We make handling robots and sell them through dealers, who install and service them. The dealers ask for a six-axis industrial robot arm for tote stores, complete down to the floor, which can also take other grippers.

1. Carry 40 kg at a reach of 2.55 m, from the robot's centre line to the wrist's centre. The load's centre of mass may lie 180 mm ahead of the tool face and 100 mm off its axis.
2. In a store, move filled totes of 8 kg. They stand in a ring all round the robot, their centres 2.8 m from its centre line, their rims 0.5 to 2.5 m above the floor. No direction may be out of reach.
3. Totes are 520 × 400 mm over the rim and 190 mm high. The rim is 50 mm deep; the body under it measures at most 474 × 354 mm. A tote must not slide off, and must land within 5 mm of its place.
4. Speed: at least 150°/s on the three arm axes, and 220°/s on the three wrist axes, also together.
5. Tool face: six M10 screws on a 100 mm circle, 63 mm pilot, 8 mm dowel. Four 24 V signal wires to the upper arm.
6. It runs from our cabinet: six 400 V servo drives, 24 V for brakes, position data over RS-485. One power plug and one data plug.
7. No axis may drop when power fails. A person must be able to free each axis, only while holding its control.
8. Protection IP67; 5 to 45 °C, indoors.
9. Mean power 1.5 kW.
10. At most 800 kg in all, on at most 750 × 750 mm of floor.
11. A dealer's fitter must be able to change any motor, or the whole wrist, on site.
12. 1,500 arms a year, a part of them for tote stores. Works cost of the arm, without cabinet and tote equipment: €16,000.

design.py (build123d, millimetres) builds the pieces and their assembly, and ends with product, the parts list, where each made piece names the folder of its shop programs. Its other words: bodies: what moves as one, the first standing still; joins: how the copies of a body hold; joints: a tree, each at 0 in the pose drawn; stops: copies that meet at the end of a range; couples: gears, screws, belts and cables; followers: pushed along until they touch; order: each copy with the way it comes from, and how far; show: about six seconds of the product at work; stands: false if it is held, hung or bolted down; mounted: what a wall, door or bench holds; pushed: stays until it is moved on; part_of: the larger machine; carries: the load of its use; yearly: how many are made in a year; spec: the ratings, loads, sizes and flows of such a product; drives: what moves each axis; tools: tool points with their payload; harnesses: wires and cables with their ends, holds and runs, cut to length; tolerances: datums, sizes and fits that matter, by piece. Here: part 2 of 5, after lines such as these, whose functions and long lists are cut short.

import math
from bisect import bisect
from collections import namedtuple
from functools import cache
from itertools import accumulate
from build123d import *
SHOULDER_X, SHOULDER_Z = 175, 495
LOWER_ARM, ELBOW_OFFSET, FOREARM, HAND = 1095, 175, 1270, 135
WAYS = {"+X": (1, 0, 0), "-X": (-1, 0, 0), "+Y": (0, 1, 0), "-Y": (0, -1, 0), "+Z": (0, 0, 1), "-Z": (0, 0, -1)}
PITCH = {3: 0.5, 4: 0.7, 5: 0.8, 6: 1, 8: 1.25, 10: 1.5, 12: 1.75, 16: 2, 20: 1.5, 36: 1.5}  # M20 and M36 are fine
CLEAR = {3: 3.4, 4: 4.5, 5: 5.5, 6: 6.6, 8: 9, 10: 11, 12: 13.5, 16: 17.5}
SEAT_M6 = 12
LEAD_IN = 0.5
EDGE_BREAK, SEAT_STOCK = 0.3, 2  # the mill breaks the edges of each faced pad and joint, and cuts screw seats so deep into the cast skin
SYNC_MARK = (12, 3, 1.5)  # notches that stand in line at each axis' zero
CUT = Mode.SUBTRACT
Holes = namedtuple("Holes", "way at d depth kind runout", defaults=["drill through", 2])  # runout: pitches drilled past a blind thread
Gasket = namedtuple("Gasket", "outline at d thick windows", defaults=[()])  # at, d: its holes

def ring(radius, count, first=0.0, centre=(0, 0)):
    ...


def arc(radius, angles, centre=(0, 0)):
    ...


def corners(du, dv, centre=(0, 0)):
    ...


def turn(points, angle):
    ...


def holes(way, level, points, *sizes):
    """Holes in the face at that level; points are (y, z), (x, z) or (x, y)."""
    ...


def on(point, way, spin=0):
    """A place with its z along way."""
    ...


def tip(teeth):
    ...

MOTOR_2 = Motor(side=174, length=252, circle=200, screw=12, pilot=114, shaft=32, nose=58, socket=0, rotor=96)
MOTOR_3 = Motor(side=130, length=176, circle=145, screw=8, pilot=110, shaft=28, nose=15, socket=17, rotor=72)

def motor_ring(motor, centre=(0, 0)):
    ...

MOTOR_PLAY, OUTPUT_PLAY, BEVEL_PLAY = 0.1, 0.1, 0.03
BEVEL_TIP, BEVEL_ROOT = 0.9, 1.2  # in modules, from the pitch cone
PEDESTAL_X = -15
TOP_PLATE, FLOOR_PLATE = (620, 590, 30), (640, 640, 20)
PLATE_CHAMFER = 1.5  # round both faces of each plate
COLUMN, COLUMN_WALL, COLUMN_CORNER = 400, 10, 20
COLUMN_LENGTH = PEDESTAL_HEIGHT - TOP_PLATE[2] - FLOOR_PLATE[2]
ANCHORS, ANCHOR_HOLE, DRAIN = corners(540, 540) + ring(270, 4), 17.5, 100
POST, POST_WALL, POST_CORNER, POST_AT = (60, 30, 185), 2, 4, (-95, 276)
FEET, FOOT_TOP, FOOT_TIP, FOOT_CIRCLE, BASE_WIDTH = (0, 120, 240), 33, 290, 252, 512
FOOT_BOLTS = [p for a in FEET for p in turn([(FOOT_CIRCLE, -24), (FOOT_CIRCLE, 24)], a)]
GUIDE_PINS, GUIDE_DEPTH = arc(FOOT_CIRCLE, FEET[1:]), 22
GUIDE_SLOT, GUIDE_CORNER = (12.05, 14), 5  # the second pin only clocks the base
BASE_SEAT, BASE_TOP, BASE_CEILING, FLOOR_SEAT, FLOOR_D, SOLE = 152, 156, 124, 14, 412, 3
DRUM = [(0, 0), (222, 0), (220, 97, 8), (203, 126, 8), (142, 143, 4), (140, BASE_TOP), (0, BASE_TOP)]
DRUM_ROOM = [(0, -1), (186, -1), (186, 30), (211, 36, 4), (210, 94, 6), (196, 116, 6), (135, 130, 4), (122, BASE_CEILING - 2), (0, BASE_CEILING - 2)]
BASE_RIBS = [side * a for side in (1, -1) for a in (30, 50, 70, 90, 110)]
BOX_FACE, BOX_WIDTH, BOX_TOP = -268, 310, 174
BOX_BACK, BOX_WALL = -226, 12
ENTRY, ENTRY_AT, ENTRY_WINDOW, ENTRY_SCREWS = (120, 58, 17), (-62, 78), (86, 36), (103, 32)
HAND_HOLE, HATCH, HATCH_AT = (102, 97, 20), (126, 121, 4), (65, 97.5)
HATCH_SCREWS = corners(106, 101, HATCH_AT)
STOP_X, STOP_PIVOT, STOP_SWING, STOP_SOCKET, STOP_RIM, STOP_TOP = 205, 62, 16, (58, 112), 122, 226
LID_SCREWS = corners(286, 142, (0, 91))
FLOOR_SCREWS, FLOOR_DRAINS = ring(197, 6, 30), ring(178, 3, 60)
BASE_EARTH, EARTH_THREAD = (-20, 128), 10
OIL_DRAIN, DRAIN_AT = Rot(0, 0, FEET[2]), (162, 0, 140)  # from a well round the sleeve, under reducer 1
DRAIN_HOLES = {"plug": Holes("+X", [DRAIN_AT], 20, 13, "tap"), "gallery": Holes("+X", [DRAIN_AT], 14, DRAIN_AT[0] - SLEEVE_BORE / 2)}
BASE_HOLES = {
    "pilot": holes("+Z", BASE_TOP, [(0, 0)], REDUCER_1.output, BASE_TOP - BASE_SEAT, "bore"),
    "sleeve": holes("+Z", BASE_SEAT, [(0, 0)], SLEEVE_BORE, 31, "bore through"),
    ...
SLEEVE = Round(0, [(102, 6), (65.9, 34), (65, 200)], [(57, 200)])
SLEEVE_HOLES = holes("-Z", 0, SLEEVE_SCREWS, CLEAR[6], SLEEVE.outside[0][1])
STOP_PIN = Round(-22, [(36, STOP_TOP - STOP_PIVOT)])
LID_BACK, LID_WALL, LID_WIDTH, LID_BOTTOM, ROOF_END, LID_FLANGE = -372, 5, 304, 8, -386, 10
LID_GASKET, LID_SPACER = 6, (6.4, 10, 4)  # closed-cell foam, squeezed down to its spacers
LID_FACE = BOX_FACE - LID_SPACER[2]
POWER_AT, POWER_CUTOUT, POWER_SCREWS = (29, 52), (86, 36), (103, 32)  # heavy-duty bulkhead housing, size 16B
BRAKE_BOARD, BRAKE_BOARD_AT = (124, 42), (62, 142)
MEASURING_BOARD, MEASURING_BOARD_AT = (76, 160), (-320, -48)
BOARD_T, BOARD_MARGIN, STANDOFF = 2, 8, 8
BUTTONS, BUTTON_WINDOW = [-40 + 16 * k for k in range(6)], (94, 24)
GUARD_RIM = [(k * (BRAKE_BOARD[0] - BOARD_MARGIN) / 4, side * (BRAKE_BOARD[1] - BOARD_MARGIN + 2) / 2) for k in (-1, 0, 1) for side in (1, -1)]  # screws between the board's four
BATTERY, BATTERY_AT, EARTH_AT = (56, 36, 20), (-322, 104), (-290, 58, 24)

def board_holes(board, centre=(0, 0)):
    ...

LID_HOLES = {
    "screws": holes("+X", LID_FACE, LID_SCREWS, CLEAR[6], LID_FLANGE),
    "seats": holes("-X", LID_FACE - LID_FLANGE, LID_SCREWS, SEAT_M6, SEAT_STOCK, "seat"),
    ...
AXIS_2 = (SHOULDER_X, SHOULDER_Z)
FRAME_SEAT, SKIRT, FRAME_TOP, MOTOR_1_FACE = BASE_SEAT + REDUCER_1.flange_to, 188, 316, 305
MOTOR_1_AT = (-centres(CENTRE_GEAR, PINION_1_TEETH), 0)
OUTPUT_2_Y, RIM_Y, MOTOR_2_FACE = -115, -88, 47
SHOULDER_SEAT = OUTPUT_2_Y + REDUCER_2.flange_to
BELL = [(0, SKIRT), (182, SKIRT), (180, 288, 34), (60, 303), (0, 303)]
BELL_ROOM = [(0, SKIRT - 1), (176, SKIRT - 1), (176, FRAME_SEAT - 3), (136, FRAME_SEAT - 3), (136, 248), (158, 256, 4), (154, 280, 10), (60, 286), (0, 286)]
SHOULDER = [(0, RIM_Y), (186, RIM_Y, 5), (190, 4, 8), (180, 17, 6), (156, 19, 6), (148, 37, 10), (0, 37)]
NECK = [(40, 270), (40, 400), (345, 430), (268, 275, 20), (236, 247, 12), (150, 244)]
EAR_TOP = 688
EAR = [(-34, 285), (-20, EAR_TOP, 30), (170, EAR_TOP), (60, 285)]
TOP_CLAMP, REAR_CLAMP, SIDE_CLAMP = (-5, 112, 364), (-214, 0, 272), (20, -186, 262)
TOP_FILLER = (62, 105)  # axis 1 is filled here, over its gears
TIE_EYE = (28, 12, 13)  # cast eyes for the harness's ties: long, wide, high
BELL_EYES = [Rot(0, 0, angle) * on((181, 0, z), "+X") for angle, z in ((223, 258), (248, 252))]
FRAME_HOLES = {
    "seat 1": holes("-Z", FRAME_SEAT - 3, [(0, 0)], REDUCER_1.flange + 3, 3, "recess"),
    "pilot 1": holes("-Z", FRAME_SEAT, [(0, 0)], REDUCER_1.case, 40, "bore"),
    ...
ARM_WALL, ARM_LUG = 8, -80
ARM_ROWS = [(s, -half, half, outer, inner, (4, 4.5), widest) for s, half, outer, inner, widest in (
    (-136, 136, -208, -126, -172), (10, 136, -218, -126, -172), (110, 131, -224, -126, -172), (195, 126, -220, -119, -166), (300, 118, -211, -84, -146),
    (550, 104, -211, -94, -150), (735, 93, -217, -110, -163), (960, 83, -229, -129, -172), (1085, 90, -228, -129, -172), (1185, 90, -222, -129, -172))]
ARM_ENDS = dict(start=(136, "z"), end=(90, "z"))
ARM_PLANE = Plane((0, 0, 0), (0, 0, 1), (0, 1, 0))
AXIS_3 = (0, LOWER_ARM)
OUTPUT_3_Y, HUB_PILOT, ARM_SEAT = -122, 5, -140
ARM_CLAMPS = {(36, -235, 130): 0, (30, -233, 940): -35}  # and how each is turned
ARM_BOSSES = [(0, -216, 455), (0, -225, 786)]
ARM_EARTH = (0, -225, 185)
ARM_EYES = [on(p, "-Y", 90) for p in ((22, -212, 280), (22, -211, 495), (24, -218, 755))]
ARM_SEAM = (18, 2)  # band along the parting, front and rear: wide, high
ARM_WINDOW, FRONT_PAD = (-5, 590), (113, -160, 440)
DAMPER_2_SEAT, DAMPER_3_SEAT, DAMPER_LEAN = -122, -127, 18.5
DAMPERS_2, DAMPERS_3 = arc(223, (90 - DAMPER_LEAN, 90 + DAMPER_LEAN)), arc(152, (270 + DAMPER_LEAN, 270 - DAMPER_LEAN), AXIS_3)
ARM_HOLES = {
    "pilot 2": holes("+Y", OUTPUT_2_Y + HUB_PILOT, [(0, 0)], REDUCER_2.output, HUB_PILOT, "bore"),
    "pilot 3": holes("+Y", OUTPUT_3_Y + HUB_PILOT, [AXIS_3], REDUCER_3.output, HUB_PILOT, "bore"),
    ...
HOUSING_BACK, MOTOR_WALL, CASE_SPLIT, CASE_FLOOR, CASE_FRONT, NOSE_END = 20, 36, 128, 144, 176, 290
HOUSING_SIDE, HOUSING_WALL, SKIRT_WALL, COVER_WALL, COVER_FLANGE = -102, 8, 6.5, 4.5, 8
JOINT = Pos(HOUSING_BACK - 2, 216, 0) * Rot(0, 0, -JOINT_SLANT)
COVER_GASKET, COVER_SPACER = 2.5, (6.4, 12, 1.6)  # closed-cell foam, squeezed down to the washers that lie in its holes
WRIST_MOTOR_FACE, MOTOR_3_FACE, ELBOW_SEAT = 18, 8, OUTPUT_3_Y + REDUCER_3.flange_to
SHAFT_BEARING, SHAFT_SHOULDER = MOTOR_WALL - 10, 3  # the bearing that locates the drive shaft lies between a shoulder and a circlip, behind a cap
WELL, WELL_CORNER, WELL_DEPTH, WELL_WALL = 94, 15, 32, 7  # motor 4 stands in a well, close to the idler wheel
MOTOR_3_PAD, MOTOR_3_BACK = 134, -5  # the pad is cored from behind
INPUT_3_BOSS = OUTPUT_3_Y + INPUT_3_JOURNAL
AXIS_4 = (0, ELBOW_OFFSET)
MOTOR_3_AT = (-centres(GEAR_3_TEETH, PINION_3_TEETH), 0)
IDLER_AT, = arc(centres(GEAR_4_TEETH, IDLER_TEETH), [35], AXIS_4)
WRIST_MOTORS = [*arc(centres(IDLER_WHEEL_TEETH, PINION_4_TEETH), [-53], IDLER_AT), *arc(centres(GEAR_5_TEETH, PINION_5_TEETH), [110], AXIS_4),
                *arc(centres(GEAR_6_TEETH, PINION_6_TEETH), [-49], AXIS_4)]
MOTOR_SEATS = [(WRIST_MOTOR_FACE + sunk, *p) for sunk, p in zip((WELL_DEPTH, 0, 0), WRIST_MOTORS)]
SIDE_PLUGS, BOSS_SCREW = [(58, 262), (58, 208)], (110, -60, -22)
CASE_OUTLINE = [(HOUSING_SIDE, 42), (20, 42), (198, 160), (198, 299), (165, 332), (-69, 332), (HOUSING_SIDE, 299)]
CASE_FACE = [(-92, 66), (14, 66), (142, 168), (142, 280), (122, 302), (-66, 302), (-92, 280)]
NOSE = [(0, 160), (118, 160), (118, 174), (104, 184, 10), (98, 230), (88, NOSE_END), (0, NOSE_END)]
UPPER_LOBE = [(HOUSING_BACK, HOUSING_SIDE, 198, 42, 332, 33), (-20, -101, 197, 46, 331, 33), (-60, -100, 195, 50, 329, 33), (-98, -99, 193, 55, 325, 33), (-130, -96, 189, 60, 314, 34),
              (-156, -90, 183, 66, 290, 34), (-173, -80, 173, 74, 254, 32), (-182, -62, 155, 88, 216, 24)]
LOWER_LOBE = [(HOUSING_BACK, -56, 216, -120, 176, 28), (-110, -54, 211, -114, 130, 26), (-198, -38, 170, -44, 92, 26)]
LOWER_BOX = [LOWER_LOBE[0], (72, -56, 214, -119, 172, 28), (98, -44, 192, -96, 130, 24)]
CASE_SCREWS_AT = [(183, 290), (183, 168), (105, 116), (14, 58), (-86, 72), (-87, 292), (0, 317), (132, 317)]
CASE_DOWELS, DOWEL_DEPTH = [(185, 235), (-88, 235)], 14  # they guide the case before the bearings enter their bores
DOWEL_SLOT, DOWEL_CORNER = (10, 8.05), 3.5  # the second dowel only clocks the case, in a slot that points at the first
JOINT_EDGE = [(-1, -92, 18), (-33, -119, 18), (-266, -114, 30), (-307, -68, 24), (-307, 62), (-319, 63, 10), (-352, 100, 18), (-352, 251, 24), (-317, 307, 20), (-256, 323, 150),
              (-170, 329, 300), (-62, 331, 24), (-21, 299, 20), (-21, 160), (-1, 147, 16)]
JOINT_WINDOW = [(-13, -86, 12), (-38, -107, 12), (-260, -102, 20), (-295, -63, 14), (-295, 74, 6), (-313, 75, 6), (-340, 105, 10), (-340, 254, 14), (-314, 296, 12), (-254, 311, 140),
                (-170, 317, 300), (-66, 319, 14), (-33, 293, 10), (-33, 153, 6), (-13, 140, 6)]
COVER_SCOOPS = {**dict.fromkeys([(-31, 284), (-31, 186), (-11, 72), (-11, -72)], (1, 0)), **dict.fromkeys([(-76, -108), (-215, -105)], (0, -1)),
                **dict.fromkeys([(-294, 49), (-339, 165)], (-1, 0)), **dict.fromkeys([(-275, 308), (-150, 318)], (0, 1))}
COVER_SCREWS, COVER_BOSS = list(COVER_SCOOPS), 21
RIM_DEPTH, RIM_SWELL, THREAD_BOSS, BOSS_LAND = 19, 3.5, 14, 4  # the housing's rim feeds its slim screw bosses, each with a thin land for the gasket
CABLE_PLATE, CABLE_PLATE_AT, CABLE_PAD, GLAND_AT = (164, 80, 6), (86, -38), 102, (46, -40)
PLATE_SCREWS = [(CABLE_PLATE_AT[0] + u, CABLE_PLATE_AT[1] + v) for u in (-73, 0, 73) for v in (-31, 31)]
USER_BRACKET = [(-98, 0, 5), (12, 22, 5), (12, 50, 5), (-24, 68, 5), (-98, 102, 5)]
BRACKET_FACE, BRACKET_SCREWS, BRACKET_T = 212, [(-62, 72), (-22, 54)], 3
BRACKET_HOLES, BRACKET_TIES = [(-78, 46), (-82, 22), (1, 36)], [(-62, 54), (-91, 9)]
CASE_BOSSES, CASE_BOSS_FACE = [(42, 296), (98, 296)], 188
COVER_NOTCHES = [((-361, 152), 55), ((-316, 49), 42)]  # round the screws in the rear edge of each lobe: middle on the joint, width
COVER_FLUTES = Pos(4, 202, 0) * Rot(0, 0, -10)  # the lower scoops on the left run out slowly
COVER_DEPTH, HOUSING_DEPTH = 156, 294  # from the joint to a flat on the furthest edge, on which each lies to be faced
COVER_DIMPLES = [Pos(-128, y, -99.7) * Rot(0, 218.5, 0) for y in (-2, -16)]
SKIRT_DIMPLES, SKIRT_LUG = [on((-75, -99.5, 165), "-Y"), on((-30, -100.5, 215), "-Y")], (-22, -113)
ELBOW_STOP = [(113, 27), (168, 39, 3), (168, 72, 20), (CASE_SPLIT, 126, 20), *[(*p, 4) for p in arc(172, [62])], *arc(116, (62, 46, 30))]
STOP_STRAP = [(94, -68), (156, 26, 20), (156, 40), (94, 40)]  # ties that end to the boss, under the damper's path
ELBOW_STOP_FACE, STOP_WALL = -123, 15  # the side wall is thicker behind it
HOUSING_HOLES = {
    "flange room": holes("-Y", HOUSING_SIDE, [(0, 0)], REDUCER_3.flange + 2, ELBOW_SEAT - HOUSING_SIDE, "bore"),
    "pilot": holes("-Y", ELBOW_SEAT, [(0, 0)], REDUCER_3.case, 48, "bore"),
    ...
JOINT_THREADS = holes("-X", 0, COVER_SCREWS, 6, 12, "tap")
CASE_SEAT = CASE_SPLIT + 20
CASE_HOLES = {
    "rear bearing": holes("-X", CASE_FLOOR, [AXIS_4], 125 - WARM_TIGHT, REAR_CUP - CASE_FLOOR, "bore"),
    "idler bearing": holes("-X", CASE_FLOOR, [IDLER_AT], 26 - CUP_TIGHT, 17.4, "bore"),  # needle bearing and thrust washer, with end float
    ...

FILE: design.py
# ================================================================ sketches and features
def outline(points):
    """A face through (u, v) or (u, v, corner radius)."""
    spots, ends = [Vector(*p[:2]) for p in points], []
    for k, p in enumerate(spots):
        a, b = (spots[k - 1] - p).normalized(), (spots[(k + 1) % len(spots)] - p).normalized()
        r, half = points[k][2] if len(points[k]) > 2 else 0, math.radians(a.get_angle(b)) / 2
        ends.append((p + a * (r / math.tan(half)), p + (a + b).normalized() * (r / math.sin(half) - r), p + b * (r / math.tan(half))) if r else (p,))
    edges = []
    for here, after in zip(ends, ends[1:] + ends[:1]):
        edges += [Edge.make_three_point_arc(*here)] if len(here) > 1 else []
        edges.append(Edge.make_line(here[-1], after[0]))
    return Face(Wire(edges))


def oblong(du, dv, centre=(0, 0), r=0):
    return [(*p, r) for p in corners(du, dv, centre)]


def pear(big, small, x):
    """Two circles on the u axis, at 0 and at x (to the left), with their tangents."""
    a = math.degrees(math.acos((big - small) / x))
    p, q = arc(big, (a, 0, -a)), arc(small, (-a, 180, a), (x, 0))
    return Face(Wire([Edge.make_three_point_arc(*p), Edge.make_line(p[2], q[0]), Edge.make_three_point_arc(*q), Edge.make_line(q[2], p[0])]))


def strip(left, right):
    """The face between two smooth curves."""
    a, b = (Edge.make_spline([Vector(*p) for p in side]) for side in (left, right[::-1]))
    return Face(Wire([a, Edge.make_line(a @ 1, b @ 0), b, Edge.make_line(b @ 1, a @ 0)]))


def across(axis, level):
    return {"X": Plane.YZ.offset(level), "Y": Plane.XZ.offset(-level), "Z": Plane.XY.offset(level)}[axis]


def slab(axis, start, end, sketch, mode=Mode.ADD, place=Location()):
    """Extrudes a sketch, or a list of them, along an axis."""
    sketches = sketch if isinstance(sketch, list) and isinstance(sketch[0], (list, Face)) else [sketch]
    faces = [place * (across(axis, start) * (outline(s) if isinstance(s, list) else s)) for s in sketches]
    extrude(faces, end - start, dir=(place * Pos(WAYS["+" + axis])).position - place.position, clean=False, mode=mode)


def bosses(axis, start, end, points, d, mode=Mode.ADD):
    discs = [across(axis, start) * Pos(*p) * Face(Wire.make_circle(d / 2)) for p in points]
    extrude(discs, end - start, dir=WAYS["+" + axis], clean=False, mode=mode)


def spun(profile, place=Location(), mode=Mode.ADD):
    """Revolves (radius, z) points about the z of that place."""
    revolve(place * (Plane.XZ * outline(profile)), Axis.Z.located(place), clean=False, mode=mode)


def barrel(d, start, end, bore=0, mode=Mode.ADD):
    spun([(bore / 2, start), (d / 2, start), (d / 2, end), (bore / 2, end)], mode=mode)


def octagon(row, wall=0.0):
    """A section with cut and rounded corners."""
    x, y0, y1, z0, z1, c = row
    y0, y1, z0, z1, r, c = y0 + wall, y1 - wall, z0 + wall, z1 - wall, 0.7 * c - wall, c - 0.6 * wall
    return [(*p, r) for p in ((y0 + c, z0), (y1 - c, z0), (y1, z0 + c), (y1, z1 - c), (y1 - c, z1), (y0 + c, z1), (y0, z1 - c), (y0, z0 + c))]


def lofted(rows, wall=0.0, ruled=False, mode=Mode.ADD):
    loft([across("X", row[0]) * outline(octagon(row, wall)) for row in rows], ruled=ruled, mode=mode)


def hole_profile(h):
    r, blind = h.d / 2, "through" not in h.kind
    if h.kind == "seat":
        return [(0, 0), (r, 0), (r, h.depth), (0, h.depth)]
    mouth = [(0, 0), (r + LEAD_IN, 0), (r, -LEAD_IN)] if h.kind[:4] in ("bore", "ream") else [(0, 0), (r, 0)]
    if h.kind == "tap":
        core, deep = r - PITCH[h.d] / 2, h.depth + h.runout * PITCH[h.d]
        return mouth + [(r, -h.depth), (core, -h.depth), (core, -deep), (0, -deep - 0.36 * core)]
    if h.kind == "ream":
        return mouth + [(r, -h.depth), (r - 0.1, -h.depth), (r - 0.1, -h.depth - 0.6), (0, -h.depth - 0.6 - 0.36 * (r - 0.1))]
    return mouth + [(r, -h.depth), (0, -h.depth - 0.36 * r * (blind and h.kind == "drill"))]


def drill(*groups, place=Location()):
    tools = [Solid.revolve(Plane.XZ * outline(hole_profile(h)), 360, Axis.Z) for h in groups]
    add([place * on(p, h.way) * tool for h, tool in zip(groups, tools) for p in h.at], mode=CUT)


def contour(start, steps, sign, ramps=()):
    """(radius, z) along stepped diameters, with a lead-in at each end and open shoulder. sign: 1 outside, -1 inside."""
    points, z = [], start
    ends = [start] + [end for _, end in steps]
    for k, (d, end) in enumerate(steps):
        for level, other, way in ((z, k - 1, 1), (end, k + 1, -1)):
            free = not 0 <= other < len(steps) or sign * (d - steps[other][0]) > 2.5 * LEAD_IN and ends[other + 1] - ends[other] > 2.2
            deep, long = next((ramp[2:] for ramp in ramps if ramp[:2] == (d, level)), (LEAD_IN, LEAD_IN))
            lead = [(d / 2 - sign * deep, level), (d / 2, level + way * long)][::way]
            points += lead if d and free and end - z > 1.5 else [(d / 2, level)]
        z = end
    return points


def round_profile(piece):
    end = piece.outside[-1][1]
    return contour(piece.start, piece.outside, 1, piece.ramps), contour(piece.start, piece.inside or [(0, end)], -1, piece.ramps)


def turned(piece):
    outside, inside = round_profile(piece)
    spun(outside + inside[::-1])


def flank(teeth, radius):
    """Half the angle of an involute tooth at that radius."""
    involute = lambda a: math.tan(a) - a
    pitch, pressure = teeth.module * teeth.count / 2, math.radians(teeth.angle)
    return (math.pi * teeth.module - teeth.play) / (4 * pitch) + involute(pressure) - involute(math.acos(min(1, pitch * math.cos(pressure) / radius)))


def gear_outline(teeth, under, over):
    """All teeth, from so many modules under the pitch circle to so many over it."""
    module, count, pitch = teeth.module, teeth.count, teeth.module * teeth.count / 2
    root, top, base = pitch - under * module, pitch + over * module, pitch * math.cos(math.radians(teeth.angle))
    low = max(root, base)
    radii = [low + (top - low) * f for f in ((0, 0.1, 0.3, 0.6, 1) if count < 100 else (0, 0.5, 1))]  # from 100 teeth, an arc lies within 0.002 of the involute
    curve, edges = Edge.make_spline if count < 100 else lambda points: Edge.make_three_point_arc(*points), []
    for k in range(count):
        at = lambda r, side, tooth=k: Vector(r, 0).rotate(Axis.Z, 360 * tooth / count + side * math.degrees(flank(teeth, r)))
        edges += [curve([at(r, -1) for r in radii]), Edge.make_line(at(top, -1), at(top, 1)), curve([at(r, 1) for r in radii[::-1]])]
        floor = [at(low, 1), *[at(root, 1), at(root, -1, k + 1)] * (root < low), at(low, -1, k + 1)]
        edges += [Edge.make_line(a, b) for a, b in zip(floor, floor[1:])]
    return Wire(edges)


def hobbed(teeth):
    slab("Z", teeth.start, teeth.end, Face(Wire.make_circle(tip(teeth) / 2 + 2), [gear_outline(teeth, 1.25, 1.05)]), CUT)


def socket_outline(teeth):
    return gear_outline(teeth._replace(play=-teeth.play), 0.9, 1.2)


def broached(teeth):
    slab("Z", teeth.start, teeth.end, Face(socket_outline(teeth)), CUT)


def cone_point(gear, height, scale=1.0, side=0.0):
    """A point on the back cone, that high over the pitch circle, drawn toward the apex by scale."""
    angle = math.atan2(gear.count, gear.mate)
    return Vector(gear.module * gear.count / 2 + height * math.cos(angle), side, gear.module * gear.mate / 2 - height * math.sin(angle)) * scale


def toe(gear):
    return 1 - gear.face / (gear.module * math.hypot(gear.count, gear.mate) / 2)


def gap_flank(gear):
    """Points of a tooth gap's flank on the back cone, from the root to past the tip: a spherical involute, radial under its base cone."""
    pitch, distance = math.atan2(gear.count, gear.mate), gear.module * math.hypot(gear.count, gear.mate) / 2
    base, points = math.asin(math.sin(pitch) * math.cos(math.radians(20))), []
    involute = lambda cone: math.acos(math.cos(cone) / math.cos(base)) / math.sin(base) - math.acos(math.tan(base) / math.tan(cone)) if cone > base else 0
    for height in (-0.95, -0.7, -0.5, -0.3, 0, 0.35, 0.7, 1.1):
        cone = pitch + math.atan(height * gear.module / distance)
        half = (math.pi + BEVEL_PLAY / gear.module) / (2 * gear.count) + involute(cone) - involute(pitch)
        ray = Vector(math.sin(cone) * math.cos(half), math.sin(cone) * math.sin(half), math.cos(cone))
        points.append(ray * (distance ** 2 / ray.dot(cone_point(gear, 0))))
    return points


def gap_edges(gear, scale=1.0):
    """Flank, round root and other flank of a tooth gap."""
    left, right = ([Vector(p.X, side * p.Y, p.Z) * scale for p in gap_flank(gear)] for side in (1, -1))
    return Edge.make_spline(left[::-1]), Edge.make_three_point_arc(left[0], cone_point(gear, -BEVEL_ROOT * gear.module, scale), right[0]), Edge.make_spline(right)


def bevel_profile(gear, hub):
    """The blank: front face, toe, face cone, back cone and back, then the hub or shank."""
    m, flat = gear.module, lambda p: (p.X, p.Z)
    front = (m * gear.mate / 2 - hub.start / toe(gear)) / math.sin(math.atan2(gear.count, gear.mate)) if hub.start > 0 else -1.6 * m
    heel, inner = flat(cone_point(gear, -2.2 * m)), flat(cone_point(gear, front, toe(gear)))
    outside, inside = round_profile(hub)
    cones = [flat(cone_point(gear, BEVEL_TIP * m, scale)) for scale in (toe(gear), 1)]
    if hub.start < 0:
        return outside[:2] + [(outside[1][0], inner[1]), (cones[0][0], inner[1]), *cones, heel, (heel[0], outside[-1][1])], inside
    return [(inner[0], hub.start), *cones, heel, (hub.outside[0][0] / 2, heel[1])] + [p for p in outside if p[1] > heel[1]], inside


def bevel_gear(gear, hub):
    outside, inside = bevel_profile(gear, hub)
    spun(outside + inside[::-1])
    ends = [gap_edges(gear, scale) for scale in (toe(gear) - 0.03, 1.03)]
    gap = Solid.make_loft([Wire([*edges, Edge.make_line(edges[2] @ 1, edges[0] @ 0)]) for edges in ends], ruled=True)
    add([Rot(0, 0, 360 * (k + 0.5) / gear.count) * gap for k in range(gear.count)], mode=CUT)


def key_outline(key):
    return oblong(key.width, key.length, (0, key.start + key.length / 2), key.width / 2 - 0.01)


def keyseat(key, angle=0):
    slab("X", key.shaft / 2 - key.sunk, key.shaft / 2 + 1, key_outline(key), CUT, Rot(0, 0, angle))


def keyway_top(key):
    return key.shaft / 2 + key.height - key.sunk + 0.3


def keyway(key, hub, angle=0):
    slab("Z", hub.start - 5, hub.outside[-1][1], oblong(keyway_top(key), key.width, (keyway_top(key) / 2, 0)), CUT, Rot(0, 0, angle))


def sync_mark(point, way, spin=0):
    slab("Z", -SYNC_MARK[2], 3, oblong(*SYNC_MARK[:2], r=1), CUT, on(point, way, spin))


def tie_eye(place):
    """A bridge along the x of that place."""
    long, wide, high = TIE_EYE
    slab("Y", -wide / 2, wide / 2, [(-long / 2, -5), (-long / 4, -5), (-long / 4, high - 6, 2), (long / 4, high - 6, 2), (long / 4, -5), (long / 2, -5), (long / 2, high, 5), (-long / 2, high, 5)], place=place)


def cross_hole(z, d, shaft):
    return Holes("+X", [(shaft / 2 + 1, 0, z)], d, shaft + 2, "ream through")


# ---------------------------------------------------------------- the lower arm's loft
def section(x, y0, y1, z0, z1, n, mid, slope):
    """The outline across X at x: y0 to y1 wide at height mid, z0 to z1 high; n says how full its halves are, slope is the draft."""
    y, half, edges = (y0 + y1) / 2, (y1 - y0) / 2, []
    for high, power in zip((z1 - mid, z0 - mid), n):
        lean = min(slope * abs(high), 0.6 * half)
        turns = [k * math.pi / 400 for k in range(401)]
        rise = [abs(math.sin(t)) ** (2 / power) if 0 < k < 400 else 0 for k, t in enumerate(turns)]
        fine = [(x, y + (half - lean * r) * math.copysign(abs(math.cos(t)) ** (2 / power), math.cos(t)), mid + high * r) for t, r in zip(turns, rise)]
        run = [0, *accumulate(math.dist(a, b) for a, b in zip(fine, fine[1:]))]
        spots = [(bisect(run, s := run[-1] * k / 12) - 1, s) for k in range(1, 12)]
        between = [Vector(fine[i]) + (Vector(fine[i + 1]) - Vector(fine[i])) * ((s - run[i]) / (run[i + 1] - run[i])) for i, s in spots]
        ways = [Vector(0, -lean, way * high).normalized() * (run[-1] / 12) for way in (1, -1)]
        edges.append(Edge.make_spline([Vector(fine[0]), *between, Vector(fine[-1])], ways, parameters=list(range(13)), scale=False))
    return Wire(edges)


def rounded(row, depth, how):
    """Rows that close an end over depth, as a "dome" or as a barrel about "z"."""
    x, y0, y1, z0, z1, n, mid = row
    y, out = (y0 + y1) / 2, []
    for f in (0.12, 0.2, 0.3, 0.4, 0.5, 0.6, 0.7, 0.8, 0.87, 0.93, 0.97, 0.99, 1):
        fz = f if how == "dome" else 1 - (1 - f) ** 4 * 1.3
        out.append((x + depth * (1 - math.sqrt(1 - f * f)), y + (y0 - y) * f, y + (y1 - y) * f, mid + (z0 - mid) * fz, mid + (z1 - mid) * fz, n, mid))
    return out


def even(rows, count):
    """Rows at even steps, on curves that pass through the given ones and never overshoot them."""
    flat = [(*r[:5], *r[5], r[6]) for r in rows]
    steps = [math.hypot(b[0] - a[0], max(abs(v - u) for u, v in zip(a[1:5], b[1:5]))) for a, b in zip(flat, flat[1:])]
    rates = [[(v - u) / h for u, v in zip(a, b)] for a, b, h in zip(flat, flat[1:], steps)]
    slopes = [rates[0], *([2 * p * q / (p + q) if p * q > 0 else 0 for p, q in zip(a, b)] for a, b in zip(rates, rates[1:])), rates[-1]]
    out = []
    for i in range(count):
        s, k = i * sum(steps) / (count - 1), 0
        while k < len(steps) - 1 and s > steps[k]:
            s, k = s - steps[k], k + 1
        t, h = s / steps[k], steps[k]
        r = [(1 + 2 * t) * (1 - t) ** 2 * a + t * (1 - t) ** 2 * h * p + t * t * (3 - 2 * t) * b + t * t * (t - 1) * h * q for a, b, p, q in zip(flat[k], flat[k + 1], slopes[k], slopes[k + 1])]
        out.append((*r[:5], (r[5], r[6]), r[7]))
    return out


def arm_body(rows, start, end, count):
    rows = rounded(rows[0], *start) + rows[1:-1] + rounded(rows[-1], -end[0], end[1])[::-1]
    return Solid.make_loft([ARM_PLANE * section(*r, math.tan(math.radians(4))) for r in even(rows, count)])


# ================================================================ pedestal
def box_tube(size, wall, corner, length):
    with BuildPart() as tube:
        with BuildSketch():
            RectangleRounded(*size, corner)
            RectangleRounded(size[0] - 2 * wall, size[1] - 2 * wall, corner - wall, mode=CUT)
        extrude(amount=length)
    return tube.part


def make_floor_plate():
    with BuildPart() as plate:
        slab("Z", 0, FLOOR_PLATE[2], oblong(*FLOOR_PLATE[:2], r=20))
        chamfer(plate.faces().filter_by(Axis.Z).edges(), PLATE_CHAMFER)
        bosses("Z", 0, FLOOR_PLATE[2], ANCHORS, ANCHOR_HOLE, CUT)
        chamfer([wire.edge() for face in plate.faces().filter_by(Axis.Z) for wire in face.inner_wires()], LEAD_IN)
        barrel(DRAIN, 0, FLOOR_PLATE[2], mode=CUT)
    return plate.part


def make_column():
    return box_tube((COLUMN, COLUMN), COLUMN_WALL, COLUMN_CORNER, COLUMN_LENGTH)


# The threads are blind, so that the column's seam runs all round under them
TOP_PLATE_RUNOUT = 1  # short, so that the drill's point stays inside the plate
TOP_PLATE_HOLES = {"bolts": holes("+Z", 0, FOOT_BOLTS, 16, 22, "tap", TOP_PLATE_RUNOUT), "guide pins": holes("+Z", 0, GUIDE_PINS, 12, TOP_PLATE[2], "ream through")}


def make_top_plate():
    with BuildPart() as plate:
        slab("Z", -TOP_PLATE[2], 0, oblong(*TOP_PLATE[:2], (PEDESTAL_X, 0), 20))
        chamfer(plate.faces().filter_by(Axis.Z).edges(), PLATE_CHAMFER)
        drill(*TOP_PLATE_HOLES.values())
    return plate.part


def make_guard_post():
    return box_tube(POST[:2], POST_WALL, POST_CORNER, POST[2])


# ================================================================ base
@cache
def base_casting():
    with BuildPart() as rib:
        slab("Y", -13, 13, [(136, 125), (204, 115), (200, 142, 4), (136, 142)])
    with BuildPart() as base:
        spun(DRUM)
        for angle in FEET:
            slab("Z", 0, FOOT_TOP + 2, [(190, -72), (FOOT_TIP, -52, 16), (FOOT_TIP, 52, 16), (190, 72)], place=Rot(0, 0, angle))
            slab("X", FOOT_TIP - 10, FOOT_TIP, oblong(30, 16, r=6), CUT, Rot(0, 0, angle))  # notch for a pry bar
            for side in (1, -1):  # a rib on each side of the bolts
                slab("Y", -6, 6, [(-80, 20), (0, 20), (0, 38), (-76, 124, 6), (-92, 124)], place=Rot(0, 0, angle) * Pos(278, side * 47.5) * Rot(0, 0, -side * 11))
        for side in (1, -1):
            slab("Y", side * BASE_WIDTH / 2, side * 320, oblong(800, 400), CUT)
        add([Rot(0, 0, angle) * rib.part for angle in BASE_RIBS])
        slab("X", BOX_FACE, -140, [(-BOX_WIDTH / 2, 0), (BOX_WIDTH / 2, 0), (BOX_WIDTH / 2, BOX_TOP, 12), (-BOX_WIDTH / 2, BOX_TOP, 12)])
        spun([(140, BASE_TOP), (176, BASE_TOP, 4), (190, BOX_TOP + 1), (140, BOX_TOP + 1)], mode=CUT)  # way for the reducer's screws
        bosses("Z", BOX_TOP - 5, BOX_TOP + 8, [(-215, -85), (-215, 85)], 38)
        slab("Z", 30, STOP_RIM, oblong(*STOP_SOCKET, (STOP_X, 0), 8))  # the stop pin's socket
        slab("X", 130, DRAIN_AT[0], oblong(36, 30, DRAIN_AT[1:], 8), place=OIL_DRAIN)
        spun(DRUM_ROOM, mode=CUT)
        slab("Y", -20, 20, [(40, 124), (130, 124), (136, 116), (206, 110), (200, 122), (130, 140), (40, 140)], place=OIL_DRAIN)
        slab("X", DRAIN_AT[0], 230, oblong(26, 26, DRAIN_AT[1:], 12), CUT, OIL_DRAIN)  # gutter
        slab("Z", 22, STOP_RIM, oblong(*STOP_SOCKET, (STOP_X, 0), 8))
        lean = math.tan(math.radians(STOP_SWING))
        half = 18 / math.cos(math.radians(STOP_SWING))
        slab("X", STOP_X - 19, STOP_X + 19, oblong(2 * (half + lean * (STOP_RIM - STOP_PIVOT)), 130, (0, STOP_PIVOT + 36), 4), CUT)
        slab("Z", 0, SOLE, ring(2 * (FOOT_CIRCLE - 24), 3, 60), CUT)  # it stands on three soles
        slab("X", BOX_BACK + BOX_WALL, -150, oblong(262, 112, (0, 90), 14), CUT)
        bosses("X", BOX_BACK, BOX_BACK + BOX_WALL + 6, [BASE_EARTH, *HATCH_SCREWS], 16)
        slab("X", BOX_FACE, BOX_BACK, oblong(262, 128, (0, 98), 14), CUT)
        slab("X", BOX_BACK, BOX_BACK + BOX_WALL, oblong(*ENTRY_WINDOW, ENTRY_AT, 5), CUT)
        slab("X", BOX_BACK, BOX_BACK + BOX_WALL, oblong(*HAND_HOLE[:2], HATCH_AT, HAND_HOLE[2]), CUT)
        sync_mark((-228, 0, BOX_TOP), "+Z")  # in line with the frame's lug
    return base.part


def make_base():
    with BuildPart() as base:
        add(base_casting())
        drill(*BASE_HOLES.values())
        drill(*DRAIN_HOLES.values(), place=OIL_DRAIN)
        slab("Z", 0, GUIDE_DEPTH, oblong(*GUIDE_SLOT, GUIDE_PINS[1], GUIDE_CORNER), CUT)
    return base.part


BASE_FLOOR_T = 6


def make_base_floor():
    with BuildPart() as plate:
        barrel(FLOOR_D, 0, BASE_FLOOR_T)
        bosses("Z", 0, BASE_FLOOR_T, FLOOR_SCREWS, 7, CUT)
        bosses("Z", 0, BASE_FLOOR_T, FLOOR_DRAINS, 12, CUT)
    return plate.part


def make_cable_sleeve():
    with BuildPart() as sleeve:
        turned(SLEEVE)
        drill(SLEEVE_HOLES)
    return sleeve.part


STOP_PIN_HOLE = cross_hole(0, 16.1, 36)


def make_stop_pin():
    """It rocks in its socket, so that axis 1 reaches a full half turn each way before it is stopped."""
    with BuildPart() as pin:
        turned(STOP_PIN)
        drill(STOP_PIN_HOLE)
    return pin.part


@cache
def lid_casting():
    middle, high = (0, (LID_BOTTOM + BOX_TOP) / 2), BOX_TOP - LID_BOTTOM
    with BuildPart() as room:
        slab("X", LID_BACK + LID_WALL, LID_FACE, oblong(LID_WIDTH - 2 * LID_WALL, high - 2 * LID_WALL, middle, 6))
        for y, z in LID_SCREWS:
            slab("X", LID_BACK, LID_FACE, oblong(26, 26, (y, z), 8), CUT)
        bosses("Z", LID_BOTTOM, EARTH_AT[2], [EARTH_AT[:2]], 12, CUT)
    with BuildPart() as lid:
        slab("X", LID_BACK, LID_FACE, oblong(LID_WIDTH, high, middle, 8))
        for y, z in LID_SCREWS:  # notched corners for the screws
            slab("X", LID_BACK, LID_FACE, oblong(36, 36, (y + math.copysign(10, y), z + math.copysign(10, z - middle[1])), 6), CUT)
        slab("X", LID_FACE - LID_FLANGE, LID_FACE, oblong(BOX_WIDTH, high, middle, 10))
        bosses("X", LID_FACE - LID_FLANGE - SEAT_STOCK, LID_FACE - LID_FLANGE, LID_SCREWS, SEAT_M6 - 1)  # stock for the seats
        slab("Y", -LID_WIDTH / 2, LID_WIDTH / 2, [(LID_FACE - 4, BOX_TOP - 3), (LID_FACE - 8, BOX_TOP + 6, 3), (ROOF_END + 14, BOX_TOP + 6, 12), (ROOF_END, BOX_TOP + 1), (ROOF_END, BOX_TOP - 3)])
        add(room.part, mode=CUT)
        slab("X", LID_BACK, LID_BACK + LID_WALL, oblong(*POWER_CUTOUT, POWER_AT, 5), CUT)
        slab("X", LID_BACK, LID_BACK + LID_WALL, oblong(*BUTTON_WINDOW, BRAKE_BOARD_AT, 3), CUT)
    return lid.part


def make_connector_lid():
    with BuildPart() as lid:
        add(lid_casting())
        drill(*LID_HOLES.values())
    return lid.part


GRIP = 0.4  # a gasket holds its spacers captive
LID_SEAL = Gasket(oblong(BOX_WIDTH, BOX_TOP - LID_BOTTOM, (0, (LID_BOTTOM + BOX_TOP) / 2), 10), LID_SCREWS, LID_SPACER[1] - GRIP, LID_GASKET, [octagon((0, -143, 143, 18, 164, 22))])
HATCH_SEAL = Gasket(oblong(*HATCH[:2], HATCH_AT, 11), HATCH_SCREWS, LID_SPACER[1] - GRIP, LID_GASKET, [oblong(*HAND_HOLE[:2], HATCH_AT, HAND_HOLE[2])])
# Ten screws draw the guard down to the washers in the membrane's holes, on the lid's machined face
MEMBRANE_SPACER = (3.2, 6, 0.8)
MEMBRANE = Gasket(oblong(BRAKE_BOARD[0] + 8, BRAKE_BOARD[1] + 8, r=7), board_holes(BRAKE_BOARD) + GUARD_RIM, MEMBRANE_SPACER[1], 1)
GUARD_T = 2


def die_cut(gasket):
    with BuildPart() as sheet:
        slab("Z", 0, gasket.thick, gasket.outline)
        bosses("Z", 0, gasket.thick, gasket.at, gasket.d, CUT)
        for window in gasket.windows:
            slab("Z", 0, gasket.thick, window, CUT)
    return sheet.part


def make_lid_gasket():
    return die_cut(LID_SEAL)


def make_hatch_gasket():
    return die_cut(HATCH_SEAL)


def make_base_hatch():
    with BuildPart() as plate:
        slab("Z", 0, HATCH[2], HATCH_SEAL.outline)
        bosses("Z", 0, HATCH[2], HATCH_SCREWS, 7, CUT)
    return plate.part


def make_button_membrane():
    return die_cut(MEMBRANE)


def make_button_guard():
    with BuildPart() as guard:
        slab("Z", 0, GUARD_T, MEMBRANE.outline)
        bosses("Z", 0, GUARD_T, [(b, 0) for b in BUTTONS], 13.5, CUT)
        bosses("Z", 0, GUARD_T, MEMBRANE.at, CLEAR[3], CUT)
    return guard.part


def bare_board(size):
    with BuildPart() as board:
        slab("Z", 0, BOARD_T, oblong(*size))
        bosses("Z", 0, BOARD_T, board_holes(size), 3.2, CUT)
    return board.part


def make_brake_release_board():
    return bare_board(BRAKE_BOARD)


def make_measurement_board():
    return bare_board(MEASURING_BOARD)


# ================================================================ frame
@cache
def frame_casting():
    axis_2 = on((SHOULDER_X, 0, SHOULDER_Z), "+Y")
    rim = lambda inner, outer, a, b: [*arc(inner, [a - 3], AXIS_2), *[(*p, 5) for p in arc(outer, (a, b), AXIS_2)], *arc(inner, [b + 3], AXIS_2)]
    with BuildPart() as frame:
        slab("Y", RIM_Y + 4, 14, NECK)
        chamfer(frame.edges().group_by(Axis.Y)[-1], 9)
        slab("Y", RIM_Y, -62, [AXIS_2, *arc(330, (-87, -50, -10), AXIS_2)], CUT)  # way of the front damper, up to its stop
        spun(BELL)
        spun(SHOULDER, axis_2)
        slab("Y", 30, MOTOR_2_FACE, oblong(182, 182, AXIS_2, 18))
        slab("Y", -58, -36, EAR)
        slab("Y", -59, -35, [(0, 662, 10), (64, 662, 4), (-2, 596, 4)], CUT)  # lifting eye
        slab("Y", -108, -50, [*arc(196, [207], AXIS_2), (*arc(248, [207], AXIS_2)[0], 6), (-46, 280), (30, 280)])  # stop of the rear damper
        slab("Y", -56, 12, rim(180, 206, 68, 82))  # calibration lugs
        slab("Y", -30, 12, rim(180, 200, -8, 2))
        for angle in (54, -22):  # a pocket beside each
            slab("Y", 2, 24, rim(168, 198, angle, angle + 7), CUT)
        bosses("Y", -40, 34, [(28, 618)], 28)
        slab("Z", 242, MOTOR_1_FACE, oblong(150, 150, MOTOR_1_AT, 16))
        slab("Y", -16, 16, [(-170, 198), (-220, 204, 4), (-220, 243), (-170, 243)])  # lug for the stop pin
        barrel(104, 290, FRAME_TOP)
        slab("Z", 285, TOP_CLAMP[2], oblong(66, 34, TOP_CLAMP[:2], 6))
        slab("X", REAR_CLAMP[0], -200, oblong(34, 58, REAR_CLAMP[1:], 6))
        slab("Y", SIDE_CLAMP[1], -160, [(SIDE_CLAMP[0] + u, SIDE_CLAMP[2] + v, r) for u, v, r in turn(oblong(34, 64, r=6), 25)])
        bosses("Y", 160, 188, [(0, 266)], 40)
        bosses("Z", 285, MOTOR_1_FACE, [TOP_FILLER], 36)
        for place in BELL_EYES:
            tie_eye(place)
        spun(BELL_ROOM, mode=CUT)
        slab("X", 172, 190, oblong(20, 24, (0, SKIRT + 6), 9), CUT, Rot(0, 0, 77))  # sight notch in the skirt
        spun([(0, RIM_Y), (174, RIM_Y), (172, SHOULDER_SEAT - 3, 4), (122, SHOULDER_SEAT - 3), (122, 2), (138, 2, 5), (138, 22, 6), (0, 22)], axis_2, CUT)
        bosses("Y", 19, 24, motor_ring(MOTOR_2, AXIS_2), 24)  # the motor's threads end in metal
        sync_mark((SHOULDER_X + 186.5, RIM_Y + 12, SHOULDER_Z), "+X")
        slab("Z", EAR_TOP, EAR_TOP + 20, oblong(600, 200), CUT)  # upside down, it stands on ear and lug
        barrel(70, SKIRT, FRAME_TOP, mode=CUT)
        barrel(88, FRAME_TOP, FRAME_TOP + 44, mode=CUT)  # room over the cable sleeve
        slab("Y", -52, -22, [(215, 262, 6), (300, 262), (330, 345), (300, 352, 6), (215, 312, 6)], CUT)  # core window in the chin
        slab("Y", -52, 4, [(56, 300, 6), (168, 298, 4), (174, 258, 6), (226, 258, 6), (226, 317, 6), (175, 309), (118, 318), (56, 352, 6)], CUT)  # the neck is cored
        slab("Y", RIM_Y + 14, -50, [(56, 300, 6), (140, 298, 6), (140, 314, 6), (118, 318), (56, 352, 6)], CUT)
    return frame.part


def make_frame():
    with BuildPart() as frame:
        add(frame_casting())
        drill(*FRAME_HOLES.values())
    return frame.part

# ================================================================ lower arm
@cache
def lower_arm_casting():
    inner = [(s, a + ARM_WALL, b - ARM_WALL, c + ARM_WALL, d - ARM_WALL, n, mid) for s, a, b, c, d, n, mid in ARM_ROWS[2:-2]]
    inner = [(92, *inner[0][1:]), *inner[1:], (1028, *inner[-1][1:])]
    notches = [Pos(x, z) * outline(turn(oblong(100, 56, (side * 25, 0), 5), -side * DAMPER_LEAN)) for side, (x, z) in zip((1, -1), DAMPERS_2)]
    with BuildPart() as room:
        add(arm_body(inner, (40, "dome"), (40, "dome"), 26))
        for (x, y, z), angle in (ARM_CLAMPS | dict.fromkeys([*ARM_BOSSES, ARM_EARTH], 0)).items():  # metal behind the tapped holes
            slab("Y", y - 10, y + 24, turn(oblong(64 if x else 26, 26, r=10), angle), CUT, Pos(x, 0, z))
        bosses("Y", -146, -110, DAMPERS_2 + DAMPERS_3, 28, CUT)
        slab("Y", DAMPER_2_SEAT - ARM_WALL - 1, -70, [(-140, 150), (140, 150), (140, 226), (44, 260), (-44, 260), (-140, 226)], CUT)
        bosses("X", FRONT_PAD[0] - 24, FRONT_PAD[0], [FRONT_PAD[1:]], 26, CUT)
    scoops = [outline(turn([(60, -45, 16), (108, -50, 14), (126, 0, 100), (108, 50, 14), (60, 45, 16)], angle)) for angle in (210, 330)]
    scoops += [Pos(*AXIS_3) * outline(turn([(43, -35, 12), (74, -38, 10), (85, 0, 70), (74, 38, 10), (43, 35, 12)], angle)) for angle in (30, 150)]
    with BuildPart() as hubs:  # both are cored through their windows
        spun([(0, -197), (120, -197, 20), (122, ARM_SEAT - 2, 5), (0, ARM_SEAT - 2)], on((0, 0, 0), "+Y", 90))
        spun([(0, -207), (74, -207, 24), (78, ARM_SEAT - 2, 5), (0, ARM_SEAT - 2)], on((0, 0, LOWER_ARM), "+Y", -90))
        slab("Y", -208, -190, oblong(150, 56, (0, 48), 26))
        for scoop in scoops:
            slab("Y", -260, ARM_SEAT, Face(scoop.outer_wire().offset_2d(ARM_WALL)), CUT)
        slab("Y", -260, ARM_SEAT, oblong(100, 90, (0, LOWER_ARM + 55), 18), CUT)  # metal round the lifting thread
    with BuildPart() as seam:
        rows, (wide, high) = ARM_ROWS[1:-1], ARM_SEAM
        slab("Y", -200, -120, strip([(row[1] - high, row[0]) for row in rows], [(row[2] + high, row[0]) for row in rows]))
        slab("X", -150, 150, strip(*[[(row[6] + side * wide / 2, row[0]) for row in ARM_ROWS] for side in (1, -1)]), Mode.INTERSECT)
    with BuildPart() as rib:  # curved, under the elbow's dampers
        slab("Y", -145, DAMPER_3_SEAT + 5, strip(*[arc(radius, (248, 259, 270, 281, 292), AXIS_3) for radius in (179, 187)]))
        chamfer(rib.faces().sort_by(Axis.Y)[-1].edges(), 1)
    with BuildPart() as arm:
        add(arm_body(ARM_ROWS, count=56, **ARM_ENDS))
        add(seam.part)
        spun([(0, -186), (128, -186), (141, -168, 12), (140, OUTPUT_2_Y + HUB_PILOT), (0, OUTPUT_2_Y + HUB_PILOT)], on((0, 0, 0), "+Y", 90))
        spun([(0, -184), (84, -184), (93.5, -168, 10), (92, OUTPUT_3_Y + HUB_PILOT), (0, OUTPUT_3_Y + HUB_PILOT)], on((0, 0, LOWER_ARM), "+Y", -90))
        slab("Y", -160, DAMPER_2_SEAT, [(-92, 178, 8), (92, 178, 8), (108, 232, 8), (50, 258, 8), (-50, 258, 8), (-108, 232, 8)])
        slab("Y", -130, ARM_LUG, [(-40, 198, 5), (40, 198, 5), (56, 250, 12), (36, 296, 24), (-36, 296, 24), (-56, 250, 12)])  # lug between the dampers
        slab("Y", -160, DAMPER_3_SEAT, oblong(150, 56, (0, LOWER_ARM - 146), 12))
        slab("Y", -130, -106, [(x, LOWER_ARM - z, 3) for x, z in ((24, 133), (-24, 133), (-35.5, 168), (35.5, 168))])  # lug between the elbow's dampers
        add(rib.part)
        for (x, y, z), angle in ARM_CLAMPS.items():
            slab("Y", y, y + 34, turn(oblong(62, 32, r=8), angle), place=Pos(x, 0, z))
        for x, y, z in ARM_BOSSES:
            bosses("Y", y, y + 12, [(x, z)], 26)
        bosses("Y", ARM_EARTH[1], ARM_EARTH[1] + 10, [ARM_EARTH[::2]], 14)
        for place in ARM_EYES:
            tie_eye(place)
        slab("X", FRONT_PAD[0] - 16, FRONT_PAD[0], oblong(46, 54, FRONT_PAD[1:], 8))
        add([room.part, hubs.part], mode=CUT)
        slab("Y", DAMPER_2_SEAT, -60, notches, CUT)
        slab("Y", -260, -206, Pos(*AXIS_3) * outline([*arc(56, [38]), *arc(130, (38, 90, 142)), *arc(56, [142]), (0, 92, 54)]), CUT)  # rebate over the elbow
        windows = [oblong(100, 48, (0, 82), 22), oblong(72, 38, (0, LOWER_ARM - 61), 18)]
        slab("Y", -260, ARM_SEAT - 2, scoops + windows, CUT)  # over the three groups of screws at each end
        slab("Y", -130, -85, oblong(50, 90, ARM_WINDOW, 20), CUT)
        sync_mark((140, OUTPUT_2_Y, 0), "+X")
        sync_mark((-92, OUTPUT_3_Y, LOWER_ARM), "-X")
    return arm.part


def make_lower_arm():
    with BuildPart() as arm:
        add(lower_arm_casting())
        drill(*ARM_HOLES.values())
    return arm.part


# ================================================================ arm housing, gear case, cover
def case_outline(wall=0.0):
    face = outline([(*p, octagon(UPPER_LOBE[0])[0][2]) for p in CASE_OUTLINE])
    return Face(face.outer_wire().offset_2d(-wall)) if wall else face


@cache
def gear_room():
    """The oil space of axes 4 to 6, mostly in the arm housing and partly in the gear case"""
    with BuildPart() as room:
        slab("X", MOTOR_WALL, CASE_FLOOR, case_outline(HOUSING_WALL + 1))
        bosses("X", MOTOR_WALL, CASE_FLOOR, CASE_SCREWS_AT + CASE_DOWELS, 28, CUT)
        slab("Y", HOUSING_SIDE, HOUSING_SIDE + STOP_WALL, [(MOTOR_WALL, 60), (CASE_SPLIT, 60), (CASE_SPLIT, 136), (100, 136), (84, 170), (MOTOR_WALL, 170)], CUT)
        bosses("Y", HOUSING_SIDE, -58, [(0, 0)], 250, CUT)
        bosses("Y", -58, -2, [(0, 0)], 204, CUT)
    return room.part


ELBOW_BOSS = [(0, HOUSING_SIDE), (117, HOUSING_SIDE), (117, -48, 6), (101, -38), (100, -3, 6), (0, -3)]


def lobes(wall=0.0):
    """The shell round the four motors, or the room inside a wall of it."""
    for rows in (UPPER_LOBE, LOWER_LOBE):
        lofted([(x + wall * k / (len(rows) - 1), *rest) for k, (x, *rest) in enumerate(rows)], wall, ruled=rows is LOWER_LOBE)


def screw_scoops(start, end, d):
    """Cuts from each of the cover's screws out through its wall."""
    slots = [oblong(d + 24 * abs(dy), d + 24 * abs(dz), (y + 12 * dy, z + 12 * dz), d / 2 - 0.5) for (y, z), (dy, dz) in COVER_SCOOPS.items()]
    slab("X", start, end, slots, CUT, JOINT)


def joint_rim(start, end, swell=0):
    """Swell: its lower and rear runs are wider by so much."""
    slab("X", start, end, Face(Wire.make_circle(600), [outline(JOINT_WINDOW).outer_wire()]), CUT, JOINT * Pos(0, swell, swell))


def dimples(places, wall=0.0):
    for place in places:
        spun([(0, -3 - wall), (3 + wall, -3 - wall), (4.5 + wall, 4), (0, 4)], place, CUT)


@cache
def housing_casting():
    axis_3 = on((0, 0, 0), "+Y")
    with BuildPart() as cable_room:
        lofted([LOWER_BOX[0], (68, *LOWER_BOX[1][1:]), (90, *LOWER_BOX[2][1:])], HOUSING_WALL, ruled=True)
        slab("X", 0, CASE_SPLIT, case_outline(), CUT)
        slab("X", 0, CASE_SPLIT, oblong(400, 100, (80, 180)), CUT)
        screw_scoops(0, BOSS_LAND, COVER_BOSS)
        screw_scoops(0, RIM_DEPTH, THREAD_BOSS)
        joint_rim(0, RIM_DEPTH)
        joint_rim(BOSS_LAND, RIM_DEPTH, RIM_SWELL)
    with BuildPart() as stop:
        x, z = STOP_STRAP[2]
        slab("Y", ELBOW_STOP_FACE, -80, ELBOW_STOP)
        slab("Y", HOUSING_SIDE - 3, -70, [(CASE_SPLIT, z), (x, z), (x, 0), (200, 0), (200, 200), (CASE_SPLIT, 200)], CUT)  # clear of the gear case
        slab("Y", HOUSING_SIDE, -78, STOP_STRAP)
        slab("X", HOUSING_DEPTH, 400, oblong(1200, 1200), CUT, JOINT)
    with BuildPart() as motor_room:
        lobes(SKIRT_WALL)
        screw_scoops(-1, BOSS_LAND, COVER_BOSS)
        screw_scoops(-1, RIM_DEPTH, THREAD_BOSS)
        joint_rim(-1, RIM_DEPTH)
        joint_rim(BOSS_LAND, RIM_DEPTH, RIM_SWELL)
        dimples(SKIRT_DIMPLES, SKIRT_WALL)
    with BuildPart() as pad:
        slab("Y", -13, MOTOR_3_FACE, oblong(MOTOR_3_PAD, MOTOR_3_PAD, MOTOR_3_AT, 14))
        spun([(96, -20), (200, -20), (200, MOTOR_3_BACK), (104, MOTOR_3_BACK, 3)], axis_3, CUT)
    with BuildPart() as pad_pocket:
        slab("Y", -20, MOTOR_3_BACK, oblong(MOTOR_3_PAD - 20, MOTOR_3_PAD - 20, MOTOR_3_AT, 4))
        bosses("Y", -20, MOTOR_3_BACK, [(0, 0)], 176, Mode.INTERSECT)
    with BuildPart() as housing:
        lobes()
        slab("X", -300, 0, oblong(1200, 1200), CUT, JOINT)
        bosses("X", -80, -44, [SKIRT_LUG], 26)
        bosses("X", -80, -74, [(SKIRT_LUG[0], SKIRT_LUG[1] - 5)], 8, CUT)
        dimples(SKIRT_DIMPLES)
        add(motor_room.part, mode=CUT)
        slab("X", -20, HOUSING_BACK, oblong(WELL - 4, WELL - 4, WRIST_MOTORS[0], WELL_CORNER), CUT)  # way in for motor 4
        slab("X", HOUSING_BACK, CASE_SPLIT, case_outline())
        lofted(LOWER_BOX, ruled=True)
        slab("X", 90, CABLE_PAD, oblong(CABLE_PLATE[0] + 4, CABLE_PLATE[1] + 4, CABLE_PLATE_AT, 10))
        slab("Y", 70, 186, [(92, 76), (106, 80, 2), (106, 86, 2), (92, 90)])  # rib under the gear case
        add(cable_room.part, mode=CUT)
        slab("X", 80, CABLE_PAD, oblong(126, 46, CABLE_PLATE_AT, 12), CUT)
        spun(ELBOW_BOSS, axis_3)
        bosses("X", 88, 104, [HOUSING_HOLES["plug 3"].at[0][1:]], 38)
        add(pad.part)
        slab("Y", -13, 4, [(-6, 10), (24, 10), (24, 66), (-6, 66)])  # the motor wall feeds the pad through this web
        slab("X", 82, 92, oblong(18, 76, (28, 26), 4))  # and this rib feeds the cable plate's pad
        add(stop.part)
        add(gear_room(), mode=CUT)
        (y, z), outer = WRIST_MOTORS[0], WELL + 2 * WELL_WALL
        slab("X", HOUSING_BACK, MOTOR_WALL + WELL_DEPTH, oblong(outer, outer, (y, z), WELL_CORNER + WELL_WALL))
        slab("X", MOTOR_WALL, MOTOR_WALL + WELL_DEPTH, oblong(20, 24, (y + outer / 2, z + 12)))  # tied to the side wall
        slab("X", HOUSING_BACK, HOUSING_BACK + WELL_DEPTH, oblong(WELL, WELL, (y, z), WELL_CORNER), CUT)
        bosses("X", MOTOR_WALL, CASE_SPLIT, [IDLER_AT], 36, CUT)
        bosses("Y", 182, 189, SIDE_PLUGS[1:], 22, CUT)
        extrude([across("X", x) * outline(oblong(77, 77, centre, 10)) for x, *centre in MOTOR_SEATS], 4, dir=WAYS["+X"])
        bosses("X", WRIST_MOTOR_FACE, MOTOR_WALL + SHAFT_SHOULDER, [AXIS_4], 44)
        spun([(0, -110), (89, -110), (89, -13, 3), (0, -13)], axis_3, CUT)
        add(pad_pocket.part, mode=CUT)
        bosses("Y", INPUT_3_BOSS, 4, [(0, 0)], 58)
        bosses("Y", -17, MOTOR_3_BACK, motor_ring(MOTOR_3, MOTOR_3_AT), 18)  # the motor's threads end in metal
        sync_mark((-117, HOUSING_SIDE + 18, 0), "-X")
    return housing.part


def make_arm_housing():
    with BuildPart() as housing:
        add(housing_casting())
        drill(*HOUSING_HOLES.values())
        drill(JOINT_THREADS, place=JOINT)
    return housing.part


@cache
def case_casting():
    axis_4 = on((0, *AXIS_4), "+X")
    with BuildPart() as pocket:  # behind the front wall, round the two bearing bosses
        slab("X", CASE_FLOOR, CASE_FRONT - 10, Face(outline([(*p, 16) for p in CASE_FACE]).outer_wire().offset_2d(-6)))
        for spots, d in (([AXIS_4], 152), ([IDLER_AT], 44), (CASE_SCREWS_AT + BRACKET_SCREWS, 58), (CASE_DOWELS, 28)):
            bosses("X", CASE_FLOOR, CASE_FRONT, spots, d, CUT)
    with BuildPart() as case:
        slab("X", CASE_SPLIT, 150, case_outline())
        loft([across("X", 150) * case_outline(), across("X", CASE_FRONT) * outline([(*p, 16) for p in CASE_FACE])], ruled=True)
        spun(NOSE, axis_4)
        for y, z in CASE_SCREWS_AT:
            spun([(0, CASE_SEAT + 2), (13, CASE_SEAT + 2), (21, CASE_FRONT + 1), (21, NOSE_END), (0, NOSE_END)], on((0, y, z), "+X"), CUT)
        bosses("X", 148, BRACKET_FACE, BRACKET_SCREWS, 20)
        bosses("X", 160, CASE_BOSS_FACE + 1.5, CASE_BOSSES, 24)
        add([gear_room(), pocket.part], mode=CUT)
        spun([(0, 140), (57, 140), (57, 188), (86, 194, 4), (84, 228, 4), (64, 234), (64, 300), (0, 300)], axis_4, CUT)
        sync_mark((NOSE_END - 9, 0, ELBOW_OFFSET + 89), "+Z")
    return case.part


def make_gear_case():
    with BuildPart() as case:
        add(case_casting())
        drill(*CASE_HOLES.values())
        slab("X", CASE_SPLIT, CASE_SPLIT + DOWEL_DEPTH, oblong(*DOWEL_SLOT, CASE_DOWELS[1], DOWEL_CORNER), CUT)
    return case.part


COVER_HOLES = {"screws": holes("+X", 0, COVER_SCREWS, 7, COVER_FLANGE + SEAT_STOCK), "seats": holes("-X", -COVER_FLANGE, COVER_SCREWS, SEAT_M6, SEAT_STOCK, "seat")}


def dents(wall):
    """The cover's scoops, notches, flutes, dimples and flat, grown by so much."""
    seat = 1 if wall else -COVER_FLANGE - SEAT_STOCK
    screw_scoops(-240, seat, 14 + 2 * wall)
    slab("X", -240, seat, [oblong(60 + 2 * wall, wide + 2 * wall, centre, 8 + wall) for centre, wide in COVER_NOTCHES], CUT, JOINT)
    slab("X", -140, wall, [oblong(40 + 2 * wall, 22 + 2 * wall, (20, z), 5 + wall) for _, z in COVER_SCREWS[2:4]], CUT, COVER_FLUTES)
    dimples(COVER_DIMPLES, wall)
    slab("X", -240, wall - COVER_DEPTH, oblong(1200, 1200), CUT, JOINT)


@cache
def cover_casting():
    """In the frame of its joint."""
    with BuildPart() as room:
        lobes(COVER_WALL)
        joint_rim(-COVER_WALL, 2)
        dents(COVER_WALL)
    with BuildPart() as cover:
        lobes()
        slab("X", 0, 300, oblong(1200, 1200), CUT, JOINT)
        dents(0)
        add(room.part, mode=CUT)
    return JOINT.inverse() * cover.part


COVER_SEAL = Gasket(JOINT_EDGE, COVER_SCREWS, COVER_SPACER[1] - GRIP, COVER_GASKET)


def make_cover_gasket():
    with BuildPart() as gasket:
        slab("Z", 0, COVER_GASKET, JOINT_EDGE)
        slab("Z", 0, COVER_GASKET, JOINT_WINDOW, CUT)
        bosses("Z", 0, COVER_GASKET, COVER_SCREWS, COVER_BOSS)
        add(die_cut(COVER_SEAL), mode=Mode.INTERSECT)
    return gasket.part


def make_elbow_cover():
    with BuildPart() as cover:
        add(cover_casting())
        drill(*COVER_HOLES.values())
    return cover.part


CABLE_PLATE_HOLES = {
    "gland": holes("+Z", CABLE_PLATE[2], [GLAND_AT], 36, CABLE_PLATE[2], "tap through"),
    "spare": holes("+Z", CABLE_PLATE[2], arc(34, (22, -22), GLAND_AT), 6, CABLE_PLATE[2], "tap through"),
}


def make_cable_plate():
    with BuildPart() as plate:
        slab("Z", 0, CABLE_PLATE[2], oblong(*CABLE_PLATE[:2], CABLE_PLATE_AT, 8))
        bosses("Z", 0, CABLE_PLATE[2], PLATE_SCREWS, CLEAR[6], CUT)
        drill(*CABLE_PLATE_HOLES.values())
    return plate.part


def make_user_bracket():
    with BuildPart() as plate:
        slab("Z", 0, BRACKET_T, USER_BRACKET)
        bosses("Z", 0, BRACKET_T, BRACKET_SCREWS + BRACKET_TIES, CLEAR[6], CUT)
        bosses("Z", 0, BRACKET_T, BRACKET_HOLES, 12.5, CUT)
    return plate.part
